**Background**

Town and village network operators are replacing worn-out masonry substations and supplying new housing. They need a compact transformer substation kiosk that arrives complete on a lorry, is set over a cable trench, and is connected within a day. It stands in public places beside footways. One trained person operates it.

**Goals**
- Turn 10 kV, 50 Hz into 400/230 V at 400 kVA, continuously.
- Allow the output voltage to be corrected by ±5% in steps, with the supply off.
- Feed six street cables of up to 200 A each, separately protected, and a metered board with a 10 A street-lighting supply.
- Let three temporary low-voltage cables, up to 45 mm thick, enter through a side wall.
- Switch off and earth the transformer's supply by hand, with no more than 250 N, in an order that can't be got wrong.

**Constraints**
- At most 2.5 m wide, 3.5 m long and 3.2 m high over everything; at most 4.5 t ready for service, lifted by one crane.
- Open front doors may stand out 0.6 m at most.
- The network gives 12.5 kA fault current; insulation must pass a 75 kV impulse.
- Three single-core 10 kV cables, 32 mm in diameter, rise from the trench and end on bolted pads to DIN 43673 (13.5 mm holes). Street cables leave downward.
- Outdoors, IP23, snow of 2.5 kN/m², to IEC 62271-202.
- All of any insulating liquid must be caught inside if it leaks.
- 120 a year, at a works cost of no more than €20,000 each.

# The design

**What the ratings ask**

At 400 kVA the low-voltage side carries 400,000 / (√3 × 400) = 577 A, and the 10 kV side only 23.1 A. So the low-voltage metal is sized by heat, and the high-voltage metal by stiffness, faults and distance. For a 75 kV impulse I keep bare 10 kV parts in air 120 mm from earth and 130 mm from each other. That distance, more than current, sets the size of the rear room.

**Three rooms in a row**

Low voltage goes in front, the transformer in the middle and high voltage at the rear, with steel partitions 853 and 1937 mm from the front. The alternative is to put both switch rooms side by side at one end. At the 2.5 m limit each would get 1.25 m. The 10 kV room needs two groups of three poles side by side behind its end doors, one for the cables and one for the switch. Each group sits on a 740 mm beam, which makes 1480 mm before any drive. It doesn't fit.

A concrete housing also loses. About 37 m² of shell, 80 mm thick, weighs 37 × 0.08 × 2.4 = 7 t, against 4.5 t allowed. I weld the cabin from S235: box posts and rails, a base of 76 mm channel, and 2.28 mm sheet.

The roof bolts on with four M16 bolts and carries the lifting lugs. Thick shoes lead the pull from each lug into its bolt, past the thin fascia. With an upright sling of 12.5 kN, 86 mm off the middle of an 80 × 12.7 mm stem, bending and pull give 79.4 + 12.3 = 91.7 MPa.

**Core and windings**

Twenty-six turns of aluminium foil, 400 × 1 mm, give 231 / 26 = 8.88 V a turn at 1.4 A/mm². The 10 kV coils then need 1126 turns. Tappings 28 turns apart give 2.5% steps, and a switch under the cover bridges neighbouring studs in five positions. Copper would make smaller coils, but there is room for aluminium and the cost aim favours it.

**Oil that has to swell**

The transformer holds 455 litres of oil, which swells by up to 8%, or 36 litres. A sealed tank would let the cooling fins bulge. Their walls, 170 mm deep and 1.52 mm thick, would have to bow about 3.5 mm each: 16 × 206,000 × 1.52 × 3.5 / 170² = 607 MPa, far past the yield of S235. A drum above the cover, 305 mm across and 640 mm long, takes the swell instead with its 45 litres. At the relief valve's 0.3 bar, and about 0.07 bar more from the oil's head below it, a fin bears 0.037 × 170² / (2 × 1.52²) = 231 MPa. S235 yields at 235, so the valve must open sooner or the fins be thicker.

Seventy-eight fins give about 20 m² for 6250 W of losses. Air enters through floor slots and the door's lower louvre, and leaves through its upper louvre, the fascia and the front soffit. A welded tray stands under the tank. Its bolted gate comes off so that the transformer can roll out on its wheels.

**Opening 10 kV at one speed**

A gas-filled switchgear unit would be smaller, but the rear room has space for an air switch, which suits the cost aim. If the hand moved the blades directly, a slow operator would draw a long arc. So the handle stretches a spring past dead centre, and the spring throws the shaft through its 36°. The handle turns 130°, of which 94° is lost motion.

The main blades leave their tongues after about 9° of swing. A copper tip leaves its sprung jaw at about 12°, inside a narrow acetal chute, so the arc burns the tip and not the main contacts. Fuses of 50 A follow the switch and limit faults in the transformer.

**An order that can't be got wrong**

Two notched discs block each other: the earthing handle turns only with the switch handle at off. That shows where the handle is, not the blades. A bar pinned to the switch shaft therefore blocks the earthing handle too, and its yellow flag shows the shaft's position through the drive cover.

Earthing frees the bolt of the mesh door. Opening that door drops a pawl that holds the earth on, and lets a spring draw an insulating shutter under the switch's live upper contacts. The incoming cables stay live, so their bay has a bolted screen.

**Aluminium bars, and copper where space is short**

Incoming bars and busbars are aluminium, 50.8 × 6.35 mm: 577 / 323 = 1.8 A/mm². Among the board's bars, copper is kept for short links and the feeder droppers, 19 mm wide, which must match the breakers' terminal pitch. An isolator and a 630 A breaker feed the busbars, and six 250 A breakers feed the street cables. Clear polycarbonate guards cover the busbars and the incomer. Temporary cables enter by three side ports and cross the partition in grommets for 60 mm holes.

**Folding front doors**

The front opening is 2010 mm wide. Two plain leaves would stand out 1 m. Four leaves of 499 mm, hinged in pairs, fold back and stand out about 0.53 m. Slotted stays stop the doors at 100°. Each leaf is a lipped pan with ribs and louvres, and shuts on a foam seal.

**Making 120 a year**

That is one kiosk every two working days, too few for press tools. Sheet parts are laser cut and folded, and sections are sawn and drilled. Folded pans need lips that a gooseneck punch can reach past. Louvres are formed on a turret press as separate inserts.

The arc chute justifies its own mould at 360 a year, and has 1° of draft. Post insulators are cast in epoxy round brass inserts, fifteen to a kiosk. Breakers, meters, arresters, locks, hinges, the damper and seals are bought.

**Order of building**

1. Weld and paint the cabin, and set it on its blocks.
2. Build the transformer on the bench and roll it in through its side door.
3. Fit the 10 kV switch, complete on its own frame, then the bushings, cable gear, fuses, guards and drives.
4. Fit the low-voltage board, wiring and guards.
5. Fit ports and grille, hang the doors, and bolt on the roof last, so that the crane can reach in until then.

**Check against the brief**
- Size: met; 2.26 m wide over the side door's hasp, 3.11 m long over the roof, 2.82 m high over the lugs.
- Mass: met on estimates between 3.5 and 3.8 t; to be weighed. Four slings at 60° and 11 kN each lift 3.9 t, but a stiff cabin can hang on two. Lugs, shoes and roof bolts must be sized for that and, as the load is unweighed and off centre, for the full 4.5 t allowed: 4.5 × 9.81 / (2 × sin 60°) = 25.5 kN each.
- 400 kVA continuously: to be tested for temperature rise.
- Voltage steps: met, ±5% in five positions.
- Feeders, metering, lighting and temporary cables: met; 250 A and 16 A breakers, and grommets that pass 52 mm. Street cables leave downward, through the floor under their breakers.
- Hand force: to be tested; estimated at 175 N on the switch handle. The earthing handle's force, with the drag of its three contacts, has still to be worked out.
- Switching order: met between the 10 kV switch, its earth and the mesh door. The low-voltage breaker and the voltage selector have no interlock with them, and rely on procedure, padlocks and the bolted grille. A selector turned live would arc in the oil, and street cables can feed back. So the isolator, locked open, must release a key for the earthing handle, and that handle, locked on, one for the grille.
- Front doors: missed until folded, then about 0.53 m; a pair that is swung open before it is folded sweeps out 1 m. Each pair must be made to fold as it opens, within the 0.6 m, and the inside bolt that keeps the right one straight must be drawn by its latch.
- 10 kV cables: met; cleats for 26 to 38 mm and 13.5 mm pad holes.
- Connection within a day: not shown; to be timed with all nine cables and the street-lighting line.
- Impulse and fault current: to be tested. Beside the swinging blades the clearance is only a few millimetres over 120, so the welded frame's tolerances must be added up first.
- IP23, snow and IEC 62271-202: to be tested. The outer vent slots are at most 10 mm wide.
- Catching the oil: missed. The tray holds 474 litres empty, but the lower end of the core alone displaces 19 of them, and wheels, tracks and tank steel take more. It falls some 15 to 20 litres short of 455 and must be made deeper.
- Cost: not costed. Aluminium windings and bars, the air switch and the lack of press tools serve it.

One more weak spot: the closing damper may have to take 20 J, which is its full rating. One with a higher rating must replace it.

**Open points**

The model below still lacks these, and each holds up its release:
- deeper oil tray
- lugs, shoes and bolts for two slings
- key locks
- front doors that fold as they open
- thicker fins or a lower-set relief valve
- stronger closing damper

design.py (build123d, millimetres) builds the pieces and their assembly, and ends with product, the parts list, where each made piece names the folder of its shop programs. Its other words: bodies: what moves as one, the first standing still; joins: how the copies of a body hold; joints: a tree, each at 0 in the pose drawn; stops: copies that meet at the end of a range; loops: pins that close a linkage; followers: pushed along until they touch; springs: their two ends; order: each copy with the way it comes from, and how far; show: about six seconds of the product at work; yearly: how many are made in a year; spec: the ratings, loads, sizes and flows of such a product; tools: tool points with their payload; harnesses: wires and cables with their ends, holds and runs, cut to length; fills: oil, gas, sand, potting or vacuum in a vessel, not drawn. Part 1 of 8:

FILE: design.py
"""Kiosk transformer substation, 400 kVA, 10/0.4 kV: LV room in front, transformer in the middle, HV room at the rear."""

from math import asin, atan, atan2, cos, degrees, dist, hypot, pi, radians, sin, sqrt, tan

from build123d import *


def polar(r, angle, centre=(0, 0)):
    return centre[0] + r * cos(radians(angle)), centre[1] + r * sin(radians(angle))


# ---- Stock: sheet and plate thicknesses, and sections as (width, height, wall)
FOIL, THIN, LIGHT, SHEET, PLATE_3, PLATE_5, PLATE_6, PLATE_10, PLATE_13, PLATE_16, PLATE_19 = 0.76, 0.91, 1.21, 2.28, 3.04, 4.76, 6.35, 9.53, 12.7, 15.88, 19.05
CHANNEL = (76.2, 38.1, 5)
FRONT_POST, REAR_POST, UPRIGHT, MULLION = (95.25, 95.25, 3), (76.2, 95.25, 3), (95.25, 50.8, 3), (50.8, 31.75, 3)
RAIL = (50.8, 76.2, 3)
STOP, RIB, CLEAT, CLEAT_HOLE = (31.75, 31.75, 3), (25.4, 25.4, 3), (50.8, 38.1, 5), 27
CLEAR = {4: 4.5, 5: 5.5, 6: 6.6, 8: 9, 10: 11, 12: 13.5, 16: 17.5, 20: 21}  # clearance holes
HEXAGON = {5: (8, 3.5, 4.7), 6: (10, 4, 5.2), 8: (13, 5.3, 6.8), 10: (16, 6.4, 8.4), 12: (18, 7.5, 10.8), 16: (24, 10, 14.8), 20: (30, 12.5, 18)}  # flats, head, nut
PITCH = {5: 0.8, 6: 1, 8: 1.25, 10: 1.5, 12: 1.75, 16: 2}
RUN_FIT, PRESS_FIT = 0.08, 0.02  # a shaft that runs is so much under size, and so is the hole for a dowel or a bush
END_FLOAT, ROD_FLOAT = 0.7, 0.2  # on a journal, for plate that stays as rolled; each side of a rod on its shoulder screw
CONICAL = {6: (6.4, 14, 1.5), 8: (8.4, 18, 2), 10: (10.5, 23, 2.5), 12: (13, 29, 3), 20: (21, 45, 5)}  # DIN 6796 washers, pressed flat
LARGE_WASHER = {6: (6.4, 18, 1.6), 8: (8.4, 24, 2), 10: (10.5, 30, 2.5)}  # ISO 7093
CONTACT_WASHER = {5: (5.1, 12.2, 1.2), 6: (6.1, 14.2, 1.3), 8: (8.2, 18.2, 1.4)}  # SN 70093: their teeth bite through paint
SEALING_WASHER = {8: (8.7, 14, 1), 16: (17, 30, 2)}
SHOULDER_THREAD, RIVET_D, RIVET_HOLE, RIVET_HEAD = 9, 5, 5.2, (8.8, 3)
SHOULDER_HEAD = {8: (6, 13, 5.5, 4), 10: (8, 16, 7, 5)}  # ISO 7379: thread, head, its height, key

# ---- Cabin
WIDTH, LENGTH, WALL_H = 2200, 3000, 2245
BLOCK_SIDE, BLOCK_H, BLOCK_X, BLOCK_Y = 125, 85, 1035, 40
BASE_INSET = 48  # from the walls to the webs of the base
FLOOR = BLOCK_H + CHANNEL[0] + PLATE_3
EAVE = FLOOR + WALL_H
OPENING_H = WALL_H - RAIL[1]
PARTITION_Y = (853, 1937)
ROOM_Y = sum(PARTITION_Y) / 2  # middle of the transformer room
WALL_X = WIDTH / 2 - UPRIGHT[1]  # outer face of the recessed wall sheets
WALL_LAP = 20
WALL_EDGE = UPRIGHT[0] / 2 - WALL_LAP
WALL_SPANS = ((FRONT_POST[0], PARTITION_Y[0] - WALL_EDGE), (PARTITION_Y[0] + WALL_EDGE, PARTITION_Y[1] - WALL_EDGE), (PARTITION_Y[1] + WALL_EDGE, LENGTH - REAR_POST[0]))
PORT_W, PORT_H, PORT_BORE, PORT_PITCH, PORT_MIDDLE, PORT_Z = 176, 260, 130, 180, 1203, 373
PORT_Y = [PORT_MIDDLE + k * PORT_PITCH for k in (-1, 0, 1)]
PORT_SCREWS = [(u, v) for u in (-63, 63) for v in (-107, 107)]
BOOT_WALL, BOOT_SQUEEZED, BOOT_DEPTH = 2, 1.6, 90
OUTLET_W, OUTLET_H, OUTLET_Y, OUTLET_Z = 150, 55, 235, 2234
GROMMET_HOLE, SPARE_CABLE_X = 60, (-820, -720, -620)  # temporary LV cables from the ports, within an arm's reach of them
FLOOR_VENT_X, FLOOR_VENT, FLOOR_VENT_GRID = -770, (8, 90), (13, 98, 40, 10)
EARTH_BOSS_D, EARTH_BOSS_H, EARTH_BOSS_X = 31.75, 25, 900

# ---- Roof
ROOF_HALF, FASCIA_H, RISE, OVERHANG, DRIP = WIDTH / 2 + 2, 233, 90, 45, 8
SLOPE = degrees(atan(RISE / ROOF_HALF))
FASCIA_FLANGE, SOFFIT = 100, 65
SOFFIT_VENT, SOFFIT_GRID = (70, 8), (80, 14, 26, 2)
RAFTER_H, RAFTER_FLANGE, RAFTER_Y = 40, 30, (400, 900, 1395, 1860, 2280, 2730)
LOFT_GAP, LOFT_VENT_GRID, LOFT_VENT_Z, LOFT_NOTCH = 3, (14, 76, 130, 2), 158, (470, 70)  # plates over the partitions
LUG_X, LUG_TURN, LUG_STEM = 1062, 30, (-28, 52)  # the stem's edges
LUG_HEAD, LUG_EYE, LUG_HOLE = [(LUG_STEM[1], 26, 20), (168, 104, 8), (112, 180, 8), (LUG_STEM[0], 80, 10)], (98, 120), 50  # from the top of the fascia
ROOF_CLEAT, ROOF_SLEEVE, ROOF_SLEEVE_L = (38.1, 45), (19.05, 31.75), 225  # side and length; bore and outside
ROOF_BOLT_X = WALL_X - ROOF_CLEAT[0] / 2
ROOF_BOLT_Y = [y + s * (RAIL[0] + ROOF_CLEAT[0]) / 2 for y, s in zip(PARTITION_Y, (-1, 1))]
LUG_SHOE, LUG_SHOE_X = (94, 180), 1048
SNOW, SLING_PULLS = 0.0025, {60: 11_000, 90: 12_500}  # N/mm2 to IEC 62271-202; N by the slings' angle: to one hook, or the worst lug under a spreader

# ---- Doors: u runs from the hinge across the leaf, depth from the wall's face inward, heights from the door's middle
DOOR_MID, DOOR_H, DOOR_D, LIP = FLOOR + OPENING_H / 2, 2160, 30.5, 20
FRONT_OPENING, SERVICE_OPENING = WIDTH - 2 * FRONT_POST[1], PARTITION_Y[1] - PARTITION_Y[0] - UPRIGHT[0]
LEAF_W, DOOR_W, JAMB_GAP, SEAM = 499, 981, 4, 1.5
FOLD_U = JAMB_GAP / 2 + LEAF_W + SEAM / 2
DOOR_ANGLE = 100
HINGE_D, HINGE_L, HINGE_PIN, HINGE_LIFT, HINGE_RING, HINGE_OUT, HINGE_LAND, HINGE_Z = 20, 120, 12, 43, 2, 12, 5, 785
BANK_U, BANK_Z, BANK_RIM = 150, 826, 12
BANK = dict(long=90, wide=12.5, high=8, pitch=14.5, rows=20, columns=1)
WIDE_BANK, WIDE_BANK_Z = dict(long=108, wide=17, high=10, pitch=20, rows=24, columns=6), 700
TALL_BANK, TALL_BANK_Z, TALL_RIB_Z = {**WIDE_BANK, "rows": 43}, 575, 105  # in the transformer's door
FASCIA_BANK, FASCIA_BANK_Z = {**WIDE_BANK, "rows": 8, "columns": 8}, 100  # above that door
BANK_WEB = 10  # between columns of hoods
SCREEN_SLOT, WIDE_SCREEN_SLOT, SCREEN_WEB = (5, 54), (8, 92), 3
RIB_Z, RIB_GAP, CAP_H, STOP_DEPTH = 330, 5, 38, 36.5
SEAL_W, SEAL_T, SEAL_CROWN, SEAL_WALL, SEAL_INSET = 14, 9, 6.5, 1.2, 9  # a hollow D: squeezed by a third, it pushes back with 50 N a metre
MEETING_BAR, MEETING_BAR_L = (38.1, 14.287, 1.5), 2090
LOCK_EDGE, SERVICE_LOCK_EDGE, LOCK_BARREL, LOCK_FLATS, SPINDLE_D, SPINDLE_SQUARE = 58, 72, 20, 18, 12, 8
ESCUTCHEON = (30, 154, 13)
LOCK_LEVER = [(13.5, 14), (27, 10, 4), (42, -120, 4), (29, -124, 3), (19, -30), (13.5, -20)]
LOCK_TURN, CAM_PIN_R, CAM_PIN_ANGLE, CAM_PIN_D, CAM_REACH = 90, 25, 125, 6, 64
ROD_DEPTH, ROD_W, ROD_HEAD, ROD_TIP = STOP_DEPTH + STOP[2] + 0.5, 16, 25, OPENING_H / 2 - 9
CAM_DEPTH = ROD_DEPTH + PLATE_5 + 0.5
CAM_PIN = (CAM_PIN_R * cos(radians(CAM_PIN_ANGLE)), CAM_PIN_R * sin(radians(CAM_PIN_ANGLE)))
ROD_U = (CAM_PIN[0] - CAM_PIN_R) / 2
ROD_TRAVEL = CAM_PIN[1] - CAM_PIN[0]
GUIDE_W, GUIDE_Z = 30, (200, 1020)
PAD = (40, 24)
STAY_PAD, STAY_EYE, STAY_W, STAY_THREAD, ANCHOR_LEG = (50, 28), 10.3, 24, 12, 30
STAY_ON_DOOR, STAY_ON_FRAME, STAY_Z = (150, SHEET + STAY_PAD[1] / 2), (270, 85), DOOR_H / 2 - CAP_H - PLATE_10  # (u, depth)
STAY_HOOK, STAY_HEAD = (-3, -12), 30  # from the slot's far end
BUFFER_D, BUFFER_H, BUFFER_POST, BUFFER_R, BUFFER_Z = 20, 20, (15.875, 60), (LEAF_W + SEAM) / 2, 15 - RIB_Z
BUFFER_PROUD = SHEET + RIB[2] + BUFFER_POST[1] - DOOR_D - HINGE_OUT  # a post's end, past the fold's axis
FOLD_ANGLE = 180 - degrees(atan(BUFFER_PROUD / BUFFER_R) + asin((BUFFER_PROUD + BUFFER_H) / hypot(BUFFER_R, BUFFER_PROUD)))
SLIDE_CASE, SLIDE_BAR, SLIDE_THROW, SLIDE_Z = (110, 40, 11), (30, 6), 42, 130
HASP_OUT, HASP_H, HASP_X, HASP_Z = 45, 46, 9, 1425
HASP_STAGGER = 50  # two padlocks share the mullion
SIGN_X, NAMEPLATE, NAMEPLATE_Z, SIGN_SIDE, SIGN_Z = 251, (150, 70), 1540, 108, 1515
ROD_BEVEL, CAM_W, CAM_CORNER, CAM_RAMP, CAM_LEAD = (14, 3.6), 24, 8, 20, (36, -24)  # the inner corner of the cam's leading edge
EARTH_STUD, EARTH_FLANGE, RING_T, RING_L, CORNER_SAVES, TAPE_PITCH = (6, 14), (13, 2), 1, 11, 6, 160
BOND_DROP, BOND_U, JAMB_BOND_U, FOLD_BOND_U, MESH_BOND_Z = 15, 110, 17, 70, -560
GRILLE, GRILLE_Z, GRILLE_DEPTH, GRILLE_HOLE, GRILLE_BOLT_Z = (916, 1710), 1385, 98, 45, (-840, 40, 840)  # behind the transformer's door
GRILLE_SLOT, GRILLE_GRID, GRILLE_LAND, GRILLE_TAB = (11, 110), (15, 116, 56, 14), 28, (57, 30)

# ---- Transformer, with corrugated walls and a conservator: sizes from the middle of the tank's floor
TANK_X, TANK_L, TANK_W, PAN_T, PAN_BEND = 250, 1140, 460, PLATE_5, 8
FIN_T, FIN_GAP, FIN_PITCH, FIN_RIM, FIN_WALL_Z, FIN_WALL_H, FIN_LAP = 1.52, 6, 40, 15, 190, 800, 12.7  # pan and rim lap over the walls' plain edges
SIDE_FINS, END_FINS, OIL_LITRES = (28, 170), (11, 150), 455  # count, depth; the oil's head bends a fin with 65 MPa, the relief valve's 0.3 bar with 185
PAN_L, PAN_W, PAN_H = TANK_L + 2 * FIN_T, TANK_W + 2 * FIN_T, FIN_WALL_Z + FIN_LAP
STIFFENER, STIFFENER_Z, STIFFENER_VENT = (50.8, 50.8, 5), 150, 6
FIN_TIE_W, FIN_TIE_INSET, FIN_TIE_PAST, ROD_BEND, ROD_GAP = 7.938, 15, 35, 16, 12  # in from the fins' tips, and on past the last fin
RIM, RIM_HOLE, RIM_PITCH, RIM_BOLTS = (50.8, 50.8, PLATE_6), 30, 135, (9, 3)
GASKET_T, GASKET_EDGES, GASKET_STOP_D, GASKET_STOP_AT = 6, (2, 41), 5, 46.5  # across the rim, from its inner edge
RIM_TOP = FIN_WALL_Z + FIN_WALL_H - FIN_LAP + RIM[1]
COVER_UNDER = RIM_TOP + GASKET_STOP_D
COVER_TOP = COVER_UNDER + PLATE_6
TRAY_L, TRAY_W, TRAY_H = 1480, 900, 360
GATE_LAND, GATE_GASKET, GATE_GASKET_T, GATE_SILL_BOLTS, BEARER = 32, 5, 4, 5, (50.8, 25.4, 3)
GAUGE, WHEEL_D, WHEEL_W, AXLE_D, FORK_H, FORK_L, SKID_L = 660, 125, 62, 16, 68, 76, 760
TRACK_Y = (ROOM_Y - GAUGE / 2, ROOM_Y + GAUGE / 2)
TRACK_Z = FLOOR + SHEET + BEARER[1]  # the wheels run level with the sills of tray and door
AXLE_Z = TRACK_Z + CHANNEL[2] + WHEEL_D / 2
SLEEVE_D, WHEEL_BORE, FORK_GAP, AXLE_HOLE = 28.575, 28.9, CHANNEL[0] - 2 * PLATE_6, AXLE_D + 0.5
TIE_DOWN_REACH, TIE_DOWN_Z, TIE_DOWN_W = 110, 22, 30  # out from the axle, and above the underside of the track
HOOK_FOOT, HOOK_NOSE, HOOK_PLAY = 100, (42, 30), 1.5
TANK_Z = AXLE_Z + FORK_H + CHANNEL[1] + PAN_T
CORE_STEPS = ((180, 60), (160, 102), (130, 138), (100, 160), (60, 180))  # strip width, stack thickness over that packet
CORE_W, CORE_T, CORE_STRIP, LEG_PITCH, WINDOW_H = CORE_STEPS[0][0], CORE_STEPS[-1][1], 0.3, 368, 460
FOOT_T, FOOT_H, FOOT_PLAY, FOOT_NOTCH = 36, 20, 2, (116, 196)  # the notch's width at its floor and its mouth
FOOT_PAD, FOOT_PAD_T = (24, 300, 10), 8.5  # as cut, and as the cover's bolts squeeze it
YOKE_Z = (FOOT_H + CORE_W / 2, FOOT_H + 1.5 * CORE_W + WINDOW_H)
LEG_X = (-LEG_PITCH, 0, LEG_PITCH)
COIL_H = 400
COIL_Z = (sum(YOKE_Z) - COIL_H) / 2
COIL_TUBE, LV_COIL, BARRIER, HV_COIL = (191, 195), (205, 265), (275, 284), (294, 352)  # bore, outside; an oil duct lies between each two
DUCTS, DUCT_STRIPS, DUCT_PAPER, DUCT_OPENING = {"Inner": (COIL_TUBE[1], LV_COIL[0]), "Middle": (LV_COIL[1], BARRIER[0]), "Outer": (BARRIER[1], HV_COIL[0])}, (16, 8), 0.3, 64
TUBE_FLAT = (CORE_T + 1) / 2  # the foil runs flat over its lead bars
START_FLAT = TUBE_FLAT + (COIL_TUBE[1] - COIL_TUBE[0]) / 2
FINISH_FLAT = START_FLAT + PLATE_6 + (LV_COIL[1] - LV_COIL[0]) / 2
LV_WINDING = dict(turns=26, wire=[COIL_H, 1], volts=231, amps=577)  # foil
HV_WINDING = dict(turns=1182, wire=2.8, volts=10_500, amps=13.3)  # tapped every 28 turns; 1126 of them at 10 kV
LINER_T, LINER_HOLE, PHASE_BARRIER_W, PHASE_BARRIER_T = 2, 24, 220, 3  # pressboard
CLAMP_Y = CORE_T / 2 + LINER_T
CLAMP, CLAMP_L, CLAMP_STUD_X, TIE_X, TIE_Y = (127, 50.8, PLATE_6), 1040, 485, LEG_PITCH / 2, 28
COIL_BEAM_Y, COIL_BEAM_BACK, COIL_BEAM_TOOTH, STRAP_W = 96, 6, (30, 105), 40  # a tooth's edges, from the middle of its coil
HANGER_W, HANGER_BOLT_Z, HANGER_END, HANGER_PLAY = 50.8, 38, 22, 3
LEAD_W, LEAD_BEND = 45, 10
START_LEAD, STAR_LEAD = (-START_FLAT, 50, -155), (-FINISH_FLAT, 36, -190)  # where it lies in the coil, how far above it turns out, and where it rises
STAR_BAR_Z, LEAD_SLANT = 740, (730, 920)
LV_PITCH, LV_BUSHING_Y, HV_BUSHING_Y = 120, -110, 120
LV_BUSHING_X = [(k - 1.5) * LV_PITCH for k in range(4)]  # neutral first
LV_HOLE, LV_PORCELAIN_D, LV_UPPER_H, LV_LOWER_H, LV_CAP_H, LV_COLLAR_H = 45, 70, 62, 35, 8, 10  # EN 50386, 1 kV 630 A
HV_HOLE, HV_STUD_CIRCLE, HV_FLANGE, HV_UPPER_H, HV_LOWER_H, HV_CAP_H = 74, 123, (111, 20), 220, 80, 12  # EN 50180, 12 kV 250 A
HV_SHED_D, HV_NECK_D, HV_RING_D, HV_STEM_END, LV_NECK_D = 96, 62, 151, 34, 48
HV_RING_BORE = 102  # passes sheds that are fired 3% large
SHED_LAND, SHED_FULLNESS = 2, (1.4, 0.8, 1.4)  # plain core between two sheds; how full the curve is at root, tip and root
BUSHING_GASKET, BUSHING_GASKET_T, STEM_RING, STEM_RING_SEAT = 4, 3.2, 4, 5.5  # the gasket as cut and as squeezed; the ring's cord and the side of its seat
O_RING, O_RING_SQUEEZED, O_RING_GROOVE = 3, 2.5, 3.6
LV_CAP_D, HV_CAP_D, CAP_PLAY, LV_COLLAR_D, HV_STEM_D = 47.625, 44.45, 0.5, 38.1, 12.7
LV_STEM_ENDS = (33, 33)  # under the collar, and above the terminal
LEAD_TOP = COVER_UNDER - LV_LOWER_H - LV_COLLAR_H
LV_TERMINAL = COVER_TOP + BUSHING_GASKET_T + LV_UPPER_H + LV_CAP_H + HEXAGON[20][2]
HV_FLANGE_Z = COVER_TOP + PLATE_6 + BUSHING_GASKET_T
HV_TERMINAL = HV_FLANGE_Z + HV_UPPER_H + HV_CAP_H + HEXAGON[12][2]
BOSS_D, BOSS_H, BOSS_THREAD, VALVE_BORE = 38.1, 25, 22, 15
FITTINGS = {"Relief valve": (-330, -150), "Thermometer": (520, -120)}  # the gauges face the door; the valve blows off at the far end
CONSERVATOR, CONSERVATOR_X, CONSERVATOR_Z = (304.8, 3, 640), -535, 330  # diameter, wall and length: 45 litres; its axis, above the cover
CONSERVATOR_FITTINGS = {"Level gauge": -250, "Breather": -120}  # along it, on the LV side
SADDLE_X, SADDLE_Y, OIL_PIPE, OIL_PIPE_HOLE, OIL_PIPE_Y, SUMP_H = (-45, 95), 190, (22.225, 3), 22.5, 100, 20  # a saddle's edges, from that axis; the pipe ends above the sump
DRAIN_AT, TANK_EARTH_AT = (0, 40), (150, 60)
TAP_AT, TAP_TURN, TAP_STEP, TAP_STUD_R, TAP_PILLAR_R, TAP_BOARD_R, TAP_DROP = (335, -60), -30, 15, 85, 120, 110, 110  # at the door's end; the phases' studs stand 50 apart
TAP_SHAFT_D, TAP_SQUARE, TAP_BOSS_H, TAP_INDEX_R, TAP_PIN_D, TAP_PIN_LIFT = 16, 11, 30, 60, 6, 7
TAP_CORNERS, TAP_THREAD, TAP_COLLAR, TAP_PILLAR_D, TAP_STUD_L = 14, 14, (25.4, 8), 15.875, 22
LAMINATE, TAP_HEAD, TAP_BRIDGE_H, TAP_STOP_R = 6, (14.287, 6), 14, 35
TAP_BRIDGE_R = TAP_STUD_R * cos(radians(TAP_STEP / 2))
TAP_BRIDGE, TAP_POCKET = (36, 12, 23), (10.5, 5)  # length, width and height; the spring's seat in the rotor
TAP_WINDOW, TAP_RELIEF = (12.4, 6, 1.8), (4, 3)  # for a leg: width, length and corner radius; width and depth
TAP_SPRING = dict(wire=1.2, outer=10, active_coils=6, free_length=24, fitted_length=TAP_BRIDGE_H - PLATE_3 + TAP_POCKET[1])  # 40 N, and 5 N more a millimetre
TAP_ROTOR_Z, TAP_HANDLE_Z = TAP_HEAD[1] + TAP_BRIDGE_H - TAP_DROP, PLATE_6 + TAP_BOSS_H + PLATE_5 + END_FLOAT  # from the cover's underside
LEAD_CLEAT, LEAD_CLEAT_Y, LEAD_CLEAT_Z, LEAD_CLEAT_BOLT_X = (910, 120, 18), 156, YOKE_Z[1] + CLAMP[0] / 2, 435
LEAD_BOARD, LEAD_BOARD_Y, LEAD_TENON, LEAD_TENON_X = (890, 170, 6), 192, 60, (-240, 240)  # the delta lies on its rear face, the taps on its front
DELTA_ENDS, DELTA_HOLE, DELTA_PAIR = (polar(151, 110), polar(172, 72)), 12, 5  # start and finish on a coil's top; a line's two leads lie side by side
DELTA_LANE, DELTA_LEVELS = LEAD_BOARD_Y + DELTA_PAIR / 2, ((985, 985), (900, 905), (860, 865))  # no two lines cross, or come nearer than 35
DELTA_SEAT = HV_FLANGE_Z - HV_LOWER_H - HV_CAP_H - HEXAGON[12][2]
TAP_LEAD_R, TAP_LEAD_HOLE, TAP_RISE_Y, TAP_LANE, TAP_LEVELS = 166, 14, 174, LEAD_BOARD_Y - LEAD_BOARD[2] - 6, (910, 872, 872)
TAP_FORKS = ((TAP_AT[0] - 60, 80), TAP_AT, (TAP_AT[0] + 60, 80))
CORE_EARTH_X, FRAME_EARTH_X = -80, 930

# ---- HV room: d is the distance out from the plane of the terminals, toward the rear doors
POLE_PITCH, SWITCH_X = 210, 420
POLE_X = [SWITCH_X + k * POLE_PITCH for k in (-1, 0, 1)]
HV_EARTH_X, HV_EARTH_Z, HV_EARTH_W, ELECTRODE_X = (-700, 100), 980, 31.75, -100
WALL_RAIL, WALL_RAIL_SPAN = (76.2, 38.1, 5), (1040, 2320)
POST_H, POST_D, POST_CORE, INSERT, INSERT_THREAD = 130, 82, 50, (19.05, 34, 4), 23
TERMINAL_Y = PARTITION_Y[1] + SHEET / 2 + WALL_RAIL[0] + CHANNEL[1] + POST_H
BEAM_L = 740
PIVOT_D, PIVOT_Z, TONGUE_OFFSET, TONGUE, CONTACT_R = 35, 1980, 40, (40, 55), 240
HINGE_POST_Z, CONTACT_POST_Z = PIVOT_Z - TONGUE_OFFSET, PIVOT_Z + CONTACT_R + TONGUE_OFFSET
BAR_W, CLIP_OFFSET, JAW_OFFSET, CHUTE_SCREWS, TAP_BOLT_OFFSET = 38.1, 50, 42, (78, 91), 120  # along a terminal, from its post
BLADE_W, BLADE_L, LINK_R, TIP_ROOT, TIP_R = 31.75, 298, 75, 263, 342
TIP_W, LINK_PIN = 16, (17, 11)  # a link pin's shoulder and thread
CONTACT_SPRING, CONTACT_SPRING_BACK = dict(wire=1.6, outer=12.5, active_coils=4, free_length=25, fitted_length=19), 40  # 77 N, so far short of the contact
BLADE_SPRING = {**CONTACT_SPRING, "wire": 1.4}  # 42 N on the fused main blades, which drag on the shaft with 25 N m
HINGE_SPRING, BLADE_SPACER = dict(wire=2, outer=18, active_coils=3, free_length=21, fitted_length=15), (12.7, 5.6)  # 80 N
CHUTE_SPAN, CHUTE_OUT, CHUTE_SLOT, CHUTE_WALL, CHUTE_DRAFT, CHUTE_FILLET = (303, 378), 170, 10, 3, 1, 1
JAW_OUT, JAW_FLARE, JAW_BASE, JAW_W = 85, 8, 14, 22
MAIN_SHAFT, SHAFT_D, CRANK_R, SHAFT_TURN, FREE_RUN = (-152, PIVOT_Z + 200), 25.4, 122, 36, 29  # the spring runs free so far past dead centre
LOST_MOTION = SHAFT_TURN + 2 * FREE_RUN
CRANK_ANGLE = -90 - SHAFT_TURN / 2
CRANK_PIN, BLADE_PIN = polar(CRANK_R, CRANK_ANGLE, MAIN_SHAFT), (PIVOT_D, PIVOT_Z + LINK_R)
FUSE_CAP, FUSE_BODY, FUSE_BORE, FUSE_SPIGOT, FUSE_OUT, CLIP_W = (45, 33), (56, 292), 30, (41, 30), 38, 28  # IEC 60282-1, 12 kV
FUSE_CORE_D, FUSE_WIRE, FUSE_WIRES, FUSE_TURNS, FUSE_PITCH, FUSE_BEND, FUSE_FILLER = 20, 0.6, 2, 8, 43, 2.2, 6
FUSE_WIRE_R, FUSE_INSIDE = (FUSE_CORE_D + FUSE_WIRE) / 2, FUSE_BODY[1] + 2 * FUSE_SPIGOT[1]
FUSE_LEAN = atan2(2 * pi * FUSE_WIRE_R, FUSE_PITCH)
FUSE_TAIL = (FUSE_WIRE_R, FUSE_BEND * (1 - cos(FUSE_LEAN)))
FUSE_Y, FUSE_Z = TERMINAL_Y + PLATE_6 + FUSE_OUT, HINGE_POST_Z - CLIP_OFFSET - (FUSE_BODY[1] + FUSE_CAP[1]) / 2
WALL_BUSHING_Z = 2 * FUSE_Z - HINGE_POST_Z
WALL_BUSHING_OUT, WALL_BUSHING_IN = WALL_RAIL[0] + CHANNEL[1] + POST_H, 155
WALL_BUSHING_FLANGE, WALL_BUSHING_BOLTS, WALL_STEM_D = (120, 14), (90, 90, 2, 2), 22.225
EARTH_REACH, EARTH_TURN, EARTH_BOLTS = 220, 90, (40, 70)
EARTH_SHAFT = (PIVOT_D, WALL_BUSHING_Z - TONGUE_OFFSET - EARTH_REACH)
CHEEK = [(-220, 1200, 5), (75, 1200, 20), (75, 1310, 20), (-55, 1440, 40), (-55, 2310, 20), (-220, 2310, 5)]
CHEEK_BOLT_D, CHEEK_BOLT_Z = -193, (1350, 1680, 2010)
SHIM_W, SHIM_T = 38, PLATE_3  # picked to suit the welded rails
BUSH_D, BUSH_FLANGE, COLLAR = 31.75, (38.1, 3.2), (40, 12)
CHEEK_X = SWITCH_X + BEAM_L / 2 + PLATE_6  # outer face on the drive side
DOG_X = CHEEK_X + BUSH_FLANGE[1] + 0.1
SHAFT_START = 2 * SWITCH_X - DOG_X - COLLAR[1] - 1
HUB_D, PINNED_HUB_D, CROSS_PIN, DOG_PIN, STOP_PIN_D, DRIVE_ROD_W = 48, 62, (8, 60), (12, 28), 19.05, 24
HUB_BORE = SHAFT_D + RUN_FIT  # bored, as the shafts stay bright bar
END_THREAD, EARTH_CRANK_W, PIVOT_EYE, LINK_EYE, TONGUE_BEVEL = 16, 30, 10.1, 8.1, 2
LEVER_X, LEVER_BEARING = DOG_X + PLATE_19 + 2.5, (20, 42, 16)  # inner face of the spring lever; bore, outside and width
ROD_X = LEVER_X + PLATE_16
DISC_X = ROD_X - PLATE_10  # inner face of the handles' discs
ROD_PLAY, SLOT_PLAY, DISC_SPRING, DISC_SPRING_H = (46, 12), 0.8, (20.4, 40, 1), 1.8  # the switch rod's free run to close and to open; DIN 2093 C 40
ROD_NECK, DISC_RECESS = (110, 22, 20), (32, 3)  # the switch rod's ends are narrowed to pass the hubs; the pivot's washer lies under the rod
BAY_POST, BAY_POST_Y, BAY_TOP, GUARD_TOP = (50.8, 50.8, 5), 2715, 2380, 2600
BAY_POST_X = (SHEET + BAY_POST[0] / 2 - WALL_X, 0, CHEEK_X - BAY_POST[0] / 2)
BAY_FACE = BAY_POST_Y + BAY_POST[0] / 2
BAY_DEPTH = BAY_FACE - BAY_POST[0] - PARTITION_Y[1] - SHEET / 2
BAY_SIDE_D, TOP_GUARD_Z, DOOR_TONGUE_L, DOOR_FINGER = 135, 2120, 136, (82, 104)  # the finger's edges, under the earthing handle's pivot
DOOR_BOLT_W, QUADRANT_BORE = 24, 70
INFILL_LAP, INFILL_GAP, INFILL_BOLT_Z = 30, 5, (400, 1200, 2000)
HANDLE_WINDOW, HATCH_LAP = (858, 1030, 1500), 18  # its right edge, foot and head
HATCH_X, HATCH_Z = (820, 888, 1024), (1040, 1535, 2085)
DISC_R, DISC_SPACING, DRIVE_R, DRIVE_ANGLE, STOP_PIN_R = 80, 145, 65, -30, 40
DRIVE_PLATE_W, PADLOCK_R, PADLOCK_HOLE = 48, 66, 10
ROD_END_BOLTS, ROD_ADJUST = (100, 135), 8
EARTH_PIVOT = (BAY_POST_Y - TERMINAL_Y, EARTH_SHAFT[1])
MAIN_PIVOT = (EARTH_PIVOT[0], EARTH_PIVOT[1] + DISC_SPACING)
HANDLE_TURN, HANDLE_W, HANDLE_ROOT, GRIP_L, PIVOT_PIN_D, PIVOT_FOOT_D = LOST_MOTION + SHAFT_TURN, 22.225, 22, 100, 20, 31.75
HANDLE_L, HANDLE_T, HANDLE_JOGGLE = {"switch": 420, "earth": 290}, PLATE_10, (140, 220, 60)  # the joggle's start, end and offset
PAWL_DROP, PAWL_NOTCH_ANGLE, PAWL_NOTCH, PAWL_CLEAR = 140, 135, (15, 9), 3  # under that pivot; the notch's width and depth
PAWL_TOOTH, PAWL_ARM_W, PAWL_WEIGHT_AT, PAWL_WEIGHT_W = (12, 22), 20, (70, -45), 44
PAWL_PIVOT, PAWL_NOSE = (EARTH_PIVOT[0], EARTH_PIVOT[1] - PAWL_DROP), polar(DISC_R, PAWL_NOTCH_ANGLE + EARTH_TURN, (0, PAWL_DROP))
PAWL_WAY = degrees(atan2(PAWL_NOSE[1], PAWL_NOSE[0])) + 90  # the way in which the tooth leaves the notch
PAWL_TURN = degrees((PAWL_CLEAR + PAWL_NOTCH[1]) / (hypot(*PAWL_NOSE) + PAWL_TOOTH[0] / 2))
HANDLE_PIN_ANGLE = DRIVE_ANGLE + HANDLE_TURN + 180
DOG_ANGLE, DOG_PIN_R, DOG_L, DOG_W, DOG_STOP_R, DOG_STOP_H, DOG_STOP_W = -100, 38, 90, 40, 80, 11.5, 36
DOG_TURN, CROSS_PIN_TURN, DAMPER_ANGLE, DAMPER_ARM = 85, -60, 95, (88, 28)  # the cross pin lies between the dog's three arms
DAMPER, DAMPER_ROD, DAMPER_STROKE, DAMPER_NUT, DAMPER_PITCH = (14, 70), (4.8, 30), 12, (17, 6), 1.5
STOP_BUFFER, STOP_BUFFER_STUD = (40, 20, 25), (6, 18)  # along the dog's arm, across it, and high
INTERLOCK_R, INTERLOCK_ANGLE, INTERLOCK_OFFSET, INTERLOCK_HEAD, INTERLOCK_GUIDE_AT, INTERLOCK_PLAY, TAIL_R, SHORT_SHOULDER = 108, -5, 36, (140, 36), 110, 1, 60, 7
INTERLOCK_PIN, INTERLOCK_STROKE = polar(INTERLOCK_R, INTERLOCK_ANGLE, MAIN_SHAFT), 2 * INTERLOCK_R * sin(radians(SHAFT_TURN / 2))
INTERLOCK_WAY = degrees(atan2(INTERLOCK_PIN[1] - EARTH_PIVOT[1], INTERLOCK_PIN[0] - EARTH_PIVOT[0]) - asin(INTERLOCK_OFFSET / dist(INTERLOCK_PIN, EARTH_PIVOT)))
INTERLOCK_TIP = polar(INTERLOCK_OFFSET, INTERLOCK_WAY + 90, EARTH_PIVOT)  # beside the earthing handle's pivot while the blades are closed
INTERLOCK_GUIDE = polar(INTERLOCK_GUIDE_AT, INTERLOCK_WAY, INTERLOCK_TIP)
FLAG, FLAG_GAP, FLAG_X, FLAG_Z, FLAG_WINDOW = (50, 36), 5, 850, (1590, 1644), (10, 7)  # closed and open; a window's half height and its stroke
SPRING_R, SPRING_ANCHOR_R, SPRING_OUTER, SPRING_WIRE, SPRING_FREE, SPRING_NECK, SPRING_X = 70, MAIN_SHAFT[1] - HINGE_POST_Z, 50.8, 7.938, 230, 12, 883  # a pole beam backs the anchor
SPRING_ANGLE, SPRING_COILS, SPRING_PEG_D, PEG_GROOVE, PEG_HEAD, LEVER_D = 90 - HANDLE_TURN / 2, 18, 28.575, 9, 5, 110
SPRING_ENDS = polar(SPRING_ANCHOR_R, -90, MAIN_SHAFT), polar(SPRING_R, SPRING_ANGLE, MAIN_SHAFT)
SWITCH_ROD = polar(DRIVE_R, HANDLE_PIN_ANGLE, MAIN_PIVOT), polar(DRIVE_R, DRIVE_ANGLE, MAIN_SHAFT)
EARTH_PIN_ANGLE = -90 - EARTH_TURN / 2
EARTH_ROD = polar(DRIVE_R, EARTH_PIN_ANGLE, EARTH_PIVOT), polar(DRIVE_R, EARTH_PIN_ANGLE, EARTH_SHAFT)
BUS_Z, BUS_D = 2450, (45, 215, 385)
RISER_Z, CABLE_PAD_Z = (1100, 1680), 940  # lowest post and arrester; the riser's lower end
MESH_H, MESH_MID, MESH_SLOT, MESH_PITCH, MESH_ROWS, MESH_Z, MESH_FIELD = 1910, 1160, (10, 70), (18, 80), 8, 590, 560
MESH_RIB_Z = (MESH_BOND_Z + 15, 200)
MESH_W = BAY_POST_X[2] - BAY_POST[0] - 2 * JAMB_GAP
MESH_AXIS = ((BAY_POST[0] + JAMB_GAP) / 2, BAY_FACE + HINGE_OUT)
MESH_MEETS = (FRONT_OPENING / 2 - SERVICE_OPENING + STOP[0] - MESH_AXIS[0], LENGTH - STOP_DEPTH - STOP[2] - PLATE_5 - MESH_AXIS[1])  # the outer door's keeper
MESH_ANGLE = degrees(atan2(MESH_MEETS[1], MESH_MEETS[0]) + asin(HINGE_OUT / hypot(*MESH_MEETS)))
SCREEN_BOLT_PITCH, SCREEN_HOLE = 900, 7  # wide for M5, as the posts are welded
DECK_Z, DECK_X, DECK_D, DECK_WINDOW, DECK_NOTCHES = 2128, (28, 785), (-118, 555), (90, 360), ((53, -50), (742, 504))  # a window's width and end; notches for cheek and post
LEDGE, LEDGE_D, LEDGE_BOLTS = (70, 360), 320, [(23, -150), (23, 150)]
LEDGE_STRIP, LEDGE_EAR = 18, 50  # on the drive's side: the width beside the blades, and the length that keeps its full width
SHUTTER_LEAF, SHUTTER_TRAVEL, SHUTTER_D, SHUTTER_SPINE, SHUTTER_HEEL_X, SHUTTER_GUIDE_X = 104, 98, 400, 70, 50, (250, 560)
SHUTTER_PEG, SHUTTER_PEG_X, SHUTTER_SPRING_D, SHUTTER_SPRING_UP = (15.875, 44), (62, 100, 504), 458, 20  # the door's peg, and the spring's two
SHUTTER_SPRING = dict(wire=1.6, outer=14, active_coils=110, free_length=200, fitted_length=SHUTTER_PEG_X[2] - SHUTTER_PEG_X[1] - SHUTTER_PEG[0])  # pulls 29 to 60 N
SHUTTER_NECK, PEG_RELIEF, SHUTTER_ARM, SHUTTER_ARM_Z = (10, 7, 24), (6, 2.5), (15.875, 240), 2098
HV_LINK_T, HV_LINK_PLAY = PLATE_3, 6
CABLE_CLEAT, CABLE_CLEAT_BORE, CABLE_CLEAT_Z, CABLE_D = (92, 40, 56), 32, 600, 20  # the cable lies CABLE_D out from the terminals

# ---- LV board
BOARD_Y, BOARD_POST_X, BOARD_H, BOARD_BOLT_X, TRAY_D, TRAY_FLANGE = 450, 850, 2050, 18, 40, 34
BOARD_POST = (76.2, 38.1, 7.938)
INCOMER_X = [TANK_X + x for x in LV_BUSHING_X]  # neutral first
FEEDER_X, FEEDER_Z, FEEDER_CABLE_Y, FEEDER_TRAY_H = (-720, -540, -360, -180, 560, 740), 610, 330, 180
BUSBAR_W, BUSBAR_Z, NEUTRAL_Z, EARTH_BAR_Z, STANDOFF_H = 50.8, (1000, 900, 800), 380, 270, 40
BUSBAR_Y = BOARD_Y - STANDOFF_H - PLATE_6  # front face
BIG_BREAKER = dict(w=140, h=255, d=110, pitch=45, holes=180, screw=10, pad=STANDOFF_H + PLATE_6 - PLATE_10, reach=113.5)
SMALL_BREAKER = dict(w=105, h=161, d=86, pitch=35, holes=110, screw=8, pad=29.8, reach=71.5)
BREAKER_FOOT, BREAKER_PAD_T, TOGGLE_TURN, TOGGLE_DEPTH = 20, 4, 30, 10
BREAKER_Z, ISOLATOR_Z, INCOMER_TRAY_H = 1490, 1810, 620
INCOMER_Z = (BREAKER_Z + ISOLATOR_Z) / 2
PAD_Y = BOARD_Y - TRAY_D - BIG_BREAKER["pad"]  # face of the incomer's terminals
LINK_W, LINK_END, SPREADER_L, DROPPER_W, CT_Z = 28.575, 13, 170, 19.05, 1130
SPREADER_Z = (BREAKER_Z - BIG_BREAKER["reach"] - SPREADER_L, ISOLATOR_Z + BIG_BREAKER["reach"] + SPREADER_L)
BAR_END, BAR_BEND, JOGGLE, NEUTRAL_LINK_X = 20, 10, 32, 300
FLEXIBLE, FLEXIBLE_BOW, BAR_CLAMP = (50, 6, 190), 25, (500, 38.1)  # width, thickness and hole pitch; length and side
BAR_SPACER, BAR_SPACER_Z = (3.5 * LV_PITCH, 40, 18), 1750
BAR_RAIL_Y, TIE_FOOT = PARTITION_Y[0] - RAIL[0] / 2, 60
CT_SIZE, CT_WINDOW, CT_BACK = (70, 89, 30), (40.5, 10.5), 52
METER_PANEL, METER_Z, METER_ROW, DIN_ROW = (460, 110), 1600, 145, -75  # height and depth; rows from its middle
METER_X, ENERGY_METER_X, SMALL_CUTOUT, LARGE_CUTOUT = (-270, -150, -30, 90), 210, 68.3, 92.3
SMALL_METER_D, LARGE_METER_D, METER_TERMINAL_ROW, METER_TERMINAL_PITCH = 45, 60, 25, 10
DIN_L, DIN_H, DIN_T, DIN_PITCH, DIN_MOUTH, MODULE = 500, 7.5, 1, 60, 20, 17.8  # EN 60715 rail; wires enter DIN_MOUTH in front of it
DIN_SLOT, DIN_SLOT_PITCH = (15, 5.3), 25
TERMINAL_BLOCK = dict(pitch=8.2, high=72, nose=34, shoulder=36, deep=44)
DIN_DEVICES = {  # from left to right
    "Time switch": dict(ways=3, pitch=11.8),
    "Lighting contactor": dict(ways=5, pitch=9, nose=51, shoulder=68, deep=97),
    "Lighting breaker": dict(ways=3, pitch=MODULE),
    "Auxiliary breaker": dict(ways=3, pitch=MODULE),
    "Lamp breaker": dict(ways=1, pitch=MODULE),
    "Neutral block": dict(ways=4, **TERMINAL_BLOCK),
    "Earth block": dict(ways=3, **TERMINAL_BLOCK),
    "Test block": dict(ways=7, **TERMINAL_BLOCK),
}
DIN_X = {piece: (k - (len(DIN_DEVICES) - 1) / 2) * DIN_PITCH for k, piece in enumerate(DIN_DEVICES)}
MODULE_H, WIRE_SLOT, WIRE_SLOT_ROWS, EDGE_STRIP = 85, (480, 36), (DIN_ROW - 110, DIN_ROW + 110), (5, 1.5)
LACING, LACING_Y, LACING_POST_X, LACING_POST_H = (19.05, 5), 477, (-100, -790), 1760
SUPPLY_TAP_X, POST_UNIT, POST_UNIT_X, POST_UNIT_Z, POST_UNIT_EARS, POST_UNIT_ENTRY = -60, (72, 100, 54), -15, 2085, (120, 4), (-22, 24)
CABLE_RAIL, CABLE_RAIL_L, TIE_SLOT = [(20, 70), (56, 70), (56, 0), (86, 0)], 1600, (12, 5)  # from the feeders' cables
GUARD, GUARD_Z, GUARD_OUT, GUARD_PILLAR_D, TOGGLE_WINDOW = (1780, 680, 4), 770, 130, 19.05, (30, 50)
GUARD_RETURN, GUARD_NOTCH_AT, GUARD_PLAY, CABLE_NOTCH = GUARD_OUT - 1, 26, 8, 20
GUARD_HEAD, LOOM_NOTCH, CT_LOOM_Y = GUARD_Z + GUARD[1] / 2, 20, BOARD_Y - 15
BACK_Y, BACK_X, BACK_JOGGLE_Z, BACK_LAP, BACK_TAB = BOARD_Y + BOARD_POST[1], (24, 500), 1200, 12, 75  # the steel backs of busbars and incomer
INCOMING_RISE_Y = PARTITION_Y[0] + SHEET / 2 + GUARD_OUT + BAR_SPACER[2] + PLATE_6
FUSE_HOLDER, FUSE_HOLDER_MOUTH, INSULATOR_STUD = (70, 30, 50), 14, 8
GUARD_PILLAR_Z, GUARD_STANDOFF_D = (750, 1050), 25
SHROUD_W, SHROUD_D, SHROUD_T, SHROUD_FLANGE, SHROUD_SCREW_PITCH = 436, 107, 3, 30, 540  # over the incomer
HOOD_Z, HOOD_VENT, HOOD_VENT_GRID = EAVE + 2 * BAR_CLAMP[1] + PLATE_6, (50, 8), (LV_PITCH, 20, 3, 20)


# ======== Sketches and features that many pieces share

def grid(step_x, step_y, nx, ny, centre=(0, 0)):
    return [(centre[0] + (i - (nx - 1) / 2) * step_x, centre[1] + (j - (ny - 1) / 2) * step_y) for i in range(nx) for j in range(ny)]


def outline(corners, plane=Plane.XY):
    """A closed outline through corners (u, v), (u, v, radius) or (u, v, -chamfer)."""
    with BuildSketch(plane) as sketch:
        Polygon(*[c[:2] for c in corners], align=None)
        for u, v, size in (c for c in corners if len(c) > 2):
            (fillet if size > 0 else chamfer)(sketch.vertices().sort_by_distance((u, v, 0))[0], abs(size))
    return sketch.sketch


def folded(path, thick, plane, radius=None):
    """The section of a bent sheet. The path is one of its faces; the metal lies to the left of it."""
    radius = radius or thick
    ways = [(Vector(b) - Vector(a)).normalized() for a, b in zip(path, path[1:])]
    near, far = [], []
    for point, come, go in zip(path, [ways[0], *ways], [*ways, ways[-1]]):
        across = Vector(point) + Vector(-come.Y - go.Y, come.X + go.X) * (thick / (1 + come.dot(go)))
        turn = come.cross(go).Z
        radii = ((), ()) if abs(turn) < 1e-9 else ((radius,), (radius + thick,))[::1 if turn < 0 else -1]
        near.append((*point, *radii[0]))
        far.append((across.X, across.Y, *radii[1]))
    return outline(near + far[::-1], plane)


def pattern(sketch, spots, plane):
    return Sketch([plane.location * Pos(*spot) * sketch.face() for spot in spots])


def circles(d, spots=((0, 0),), plane=Plane.XY):
    with BuildSketch() as sketch:
        Circle(d / 2)
    return pattern(sketch.sketch, spots, plane)


def rectangles(w, h, spots=((0, 0),), plane=Plane.XY, r=0, angle=0):
    with BuildSketch() as sketch:
        RectangleRounded(w, h, r, rotation=angle) if r else Rectangle(w, h, rotation=angle)
    return pattern(sketch.sketch, spots, plane)


def slot(start, end, w, plane=Plane.XY):
    with BuildSketch(plane) as sketch:
        with Locations((Vector(start) + Vector(end)) / 2):
            SlotCenterToCenter(dist(start, end), w, rotation=degrees(atan2(end[1] - start[1], end[0] - start[0])))
    return sketch.sketch


def arc_slot(r, start, sweep_angle, w):
    with BuildSketch() as sketch:
        SlotArc(Edge.make_three_point_arc(*(polar(r, start + k * sweep_angle / 2) for k in range(3))), w)
    return sketch.sketch


def hexagon(flats, plane=Plane.XY):
    with BuildSketch(plane) as sketch:
        RegularPolygon(flats / 2, 6, major_radius=False)
    return sketch.sketch


def box_section(w, h, wall):
    with BuildSketch(Plane.YZ) as sketch:
        RectangleRounded(w, h, wall + 2)
        RectangleRounded(w - 2 * wall, h - 2 * wall, 2, mode=Mode.SUBTRACT)
    return sketch.sketch


def channel_section(w, h, wall):
    return outline([(-w / 2, 0), (w / 2, 0), (w / 2, h), (w / 2 - wall, h), (w / 2 - wall, wall), (wall - w / 2, wall), (wall - w / 2, h), (-w / 2, h)], Plane.YZ)


def angle_section(w, h, wall):
    return outline([(0, 0), (w, 0), (w, wall), (wall, wall), (wall, h), (0, h)], Plane.YZ)


def pierce(*sketches, depth=2 * LENGTH):
    """Cuts the sketches through the piece that is being built, or to a depth each side of their planes."""
    for sketch in sketches:
        extrude(Pos(sketch.faces()[0].normal_at() * -depth) * sketch, 2 * depth, mode=Mode.SUBTRACT)


def sawn(section, length, *holes):
    """A length of stock along X, about its middle, with its drilled holes."""
    with BuildPart() as bar:
        extrude(section, length / 2, both=True)
        pierce(*holes)
    return bar.part


def blank(shape, thick, *holes):
    """A flat piece on z = 0, with its holes."""
    with BuildPart() as plate:
        extrude(shape, thick)
        pierce(*holes)
    return plate.part


def turned(profile, *ribs):
    """A round piece about Z from the corners of its half section, and the sections of ribs on it."""
    with BuildPart() as piece:
        revolve(sum(ribs, outline(profile, Plane.XZ)), Axis.Z)
    return piece.part


def bent_rod(path, section):
    """A rod that is bent in the XY plane; it starts along X."""
    with BuildPart() as rod:
        with BuildLine() as line:
            FilletPolyline(*path, radius=ROD_BEND)
        sweep(pattern(section, [(path[0][1], 0)], Plane.YZ.offset(path[0][0])), line.wire())
    return rod.part


def tapped(d, depth, mouth, way=-1):
    """The half section of a blind tapped hole, from its mouth to the drill's point."""
    core, drilled = round(d - PITCH[d] + 0.01, 1) / 2, depth + 3 * PITCH[d]
    return [(r, mouth + way * z) for r, z in ((d / 2, 0), (d / 2, depth), (core, depth), (core, drilled), (0, drilled + 0.6 * core))]


def ring(bore, outside, height):
    return blank(circles(outside), height, circles(bore))


def boss(bore, outside, height):
    return turned([(bore / 2, 0), (outside / 2, 0), (outside / 2, height, -1), (bore / 2, height)])


# ======== Standard parts

def hex_bolt(d, length):
    with BuildPart() as bolt:
        extrude(hexagon(HEXAGON[d][0]), HEXAGON[d][1])
        extrude(circles(d), -length)
    return bolt.part


def combi_bolt(d, length, washers=CONICAL):
    """A hexagon bolt with a captive washer, which bears at z = 0."""
    _, across, thick = washers[d]
    with BuildPart() as bolt:
        extrude(hexagon(HEXAGON[d][0]), thick + HEXAGON[d][1])
        extrude(circles(across), thick)
        extrude(circles(d), thick - length)
    return bolt.part


def pan_screw(d, length):
    across, high = {4: (8, 3.1), 5: (9.5, 3.7), 6: (12, 4.6)}[d]
    with BuildPart() as screw:
        revolve(outline([(0, -length), (d / 2, -length), (d / 2, 0), (across / 2, 0), (across / 2, high, high / 2), (0, high)], Plane.XZ), Axis.Z)
        pierce(*(rectangles(d, d / 5, plane=Plane.XY.offset(high), angle=a) for a in (0, 90)), depth=high / 2)
    return screw.part


def hex_nut(d, height=None):
    return blank(hexagon(HEXAGON[d][0]), height or HEXAGON[d][2], circles(d))


def threaded_rod(d, length):
    return blank(circles(d), -length)


def nyloc_nut(d):
    flats, _, high = HEXAGON[d]
    with BuildPart() as nut:
        extrude(hexagon(flats), high)
        extrude(circles(0.94 * flats, plane=Plane.XY.offset(high)), 0.35 * high, taper=20)
        pierce(circles(d))
    return nut.part


def make_lock_nut():
    return hex_nut(LOCK_BARREL, 10)

def combi_nut(d):
    _, across, thick = CONICAL[d]
    with BuildPart() as nut:
        extrude(hexagon(HEXAGON[d][0]), thick + HEXAGON[d][2])
        extrude(circles(across), thick)
        pierce(circles(d))
    return nut.part


def make_weld_stud_m10():
    return blank(circles(10), 40)


def make_earth_stud():  # its flange is kept free of paint
    (d, long), (across, thick) = EARTH_STUD, EARTH_FLANGE
    return turned([(0, 0), (across / 2, 0), (across / 2, thick), (d / 2, thick), (d / 2, long), (0, long)])


def make_flange_nut():  # DIN 6923 M6
    with BuildPart() as nut:
        extrude(hexagon(HEXAGON[6][0]), 6)
        extrude(circles(14.2), 1.1)
        pierce(circles(6))
    return nut.part


# ======== Base and cabin

def make_corner_block():
    with BuildPart() as block:
        extrude(rectangles(BLOCK_SIDE, BLOCK_SIDE, r=8), BLOCK_H, taper=3)
        chamfer(block.edges().group_by(Axis.Z)[-1], 3)
    return block.part


def make_side_channel():
    return sawn(channel_section(*CHANNEL), LENGTH - 2 * (BASE_INSET - CHANNEL[1]))


def make_cross_channel():
    return sawn(channel_section(*CHANNEL), WIDTH - 2 * BASE_INSET)


def make_earth_boss():  # tapped M12
    return boss(12, EARTH_BOSS_D, EARTH_BOSS_H)


def floor_plate(depth, *holes):
    return blank(rectangles(WIDTH, depth, [(0, depth / 2)]), PLATE_3, *holes)


def make_lv_floor():  # a cable hole under each feeder
    return floor_plate(PARTITION_Y[0], circles(GROMMET_HOLE, [(x, FEEDER_CABLE_Y) for x in FEEDER_X]))


def make_transformer_floor():  # air comes in from under the base
    depth = PARTITION_Y[1] - PARTITION_Y[0]
    return floor_plate(depth, rectangles(*FLOOR_VENT, grid(*FLOOR_VENT_GRID, (FLOOR_VENT_X, depth / 2))))


def make_hv_floor():  # each incoming cable rises straight from the trench into its cleat
    return floor_plate(LENGTH - PARTITION_Y[1], circles(GROMMET_HOLE, [(-x, TERMINAL_Y + CABLE_D - PARTITION_Y[1]) for x in POLE_X]))


def make_front_post():
    return sawn(box_section(*FRONT_POST), WALL_H)


def make_rear_post():
    return sawn(box_section(*REAR_POST), WALL_H)


def make_upright():
    return sawn(box_section(*UPRIGHT), OPENING_H)


def make_mullion():
    return sawn(box_section(*MULLION), OPENING_H)


def make_side_rail():
    return sawn(box_section(*RAIL), LENGTH - FRONT_POST[0] - REAR_POST[0])


def make_head_rail():
    return sawn(box_section(*RAIL), FRONT_OPENING)


def make_cross_rail():
    return sawn(box_section(*RAIL), 2 * WALL_X)


def wall_sheet(span, *holes):
    """X runs rearward from the sheet's front edge, Y up from the floor."""
    w, h = span[1] - span[0], OPENING_H + WALL_LAP
    return blank(rectangles(w, h, [(w / 2, h / 2)]), SHEET, *holes)


def make_outlet_wall():
    return wall_sheet(WALL_SPANS[0], rectangles(OUTLET_W, OUTLET_H, [(OUTLET_Y - WALL_SPANS[0][0], OUTLET_Z - FLOOR)], r=2))


def make_lv_wall():
    return wall_sheet(WALL_SPANS[0])


def port_holes(screw, centre=(0, 0)):
    ports = grid(PORT_PITCH, 0, 3, 1, centre)
    return circles(PORT_BORE + 2 * BOOT_WALL + 1, ports), circles(screw, [(y + u, z + v) for y, z in ports for u, v in PORT_SCREWS])


def make_port_wall():
    return wall_sheet(WALL_SPANS[1], *port_holes(CLEAR[6], (PORT_MIDDLE - WALL_SPANS[1][0], PORT_Z - FLOOR)))


def make_port_frame():  # tapped M6; welded behind the wall, it keeps the seat of the boots flat
    return blank(rectangles(2 * PORT_PITCH + PORT_W, PORT_H, r=10), PLATE_6, *port_holes(6))


def make_hv_wall():
    return wall_sheet(WALL_SPANS[2])


def partition(*holes):
    return blank(rectangles(2 * WALL_X, OPENING_H, [(0, OPENING_H / 2)]), SHEET, *holes)


def make_lv_partition():  # holes for the cables from the ports, and for the stay of the rising bars
    return partition(circles(GROMMET_HOLE, [(x, PORT_Z - FLOOR) for x in SPARE_CABLE_X]), circles(CLEAR[8], [(TANK_X, BAR_SPACER_Z - FLOOR)]))


def wall_bushing_holes(screw, centre=(0, 0)):
    bushings = grid(POLE_PITCH, 0, 3, 1, centre)
    return circles(POST_D + 5, bushings), circles(screw, [spot for bushing in bushings for spot in grid(*WALL_BUSHING_BOLTS, bushing)])


def make_hv_partition():  # holes for the wall bushings
    return partition(*wall_bushing_holes(CLEAR[8], (SWITCH_X, WALL_BUSHING_Z - FLOOR)))


def make_bushing_plate():  # tapped M8; behind the partition, from wall rail to wall rail, it takes the push of fuses and earthing blades
    return blank(rectangles(BEAM_L, WALL_BUSHING_FLANGE[0], r=10), PLATE_10, *wall_bushing_holes(8))


def make_port_plate():
    return blank(rectangles(PORT_W, PORT_H, r=2), SHEET, circles(PORT_BORE), circles(CLEAR[6], PORT_SCREWS))
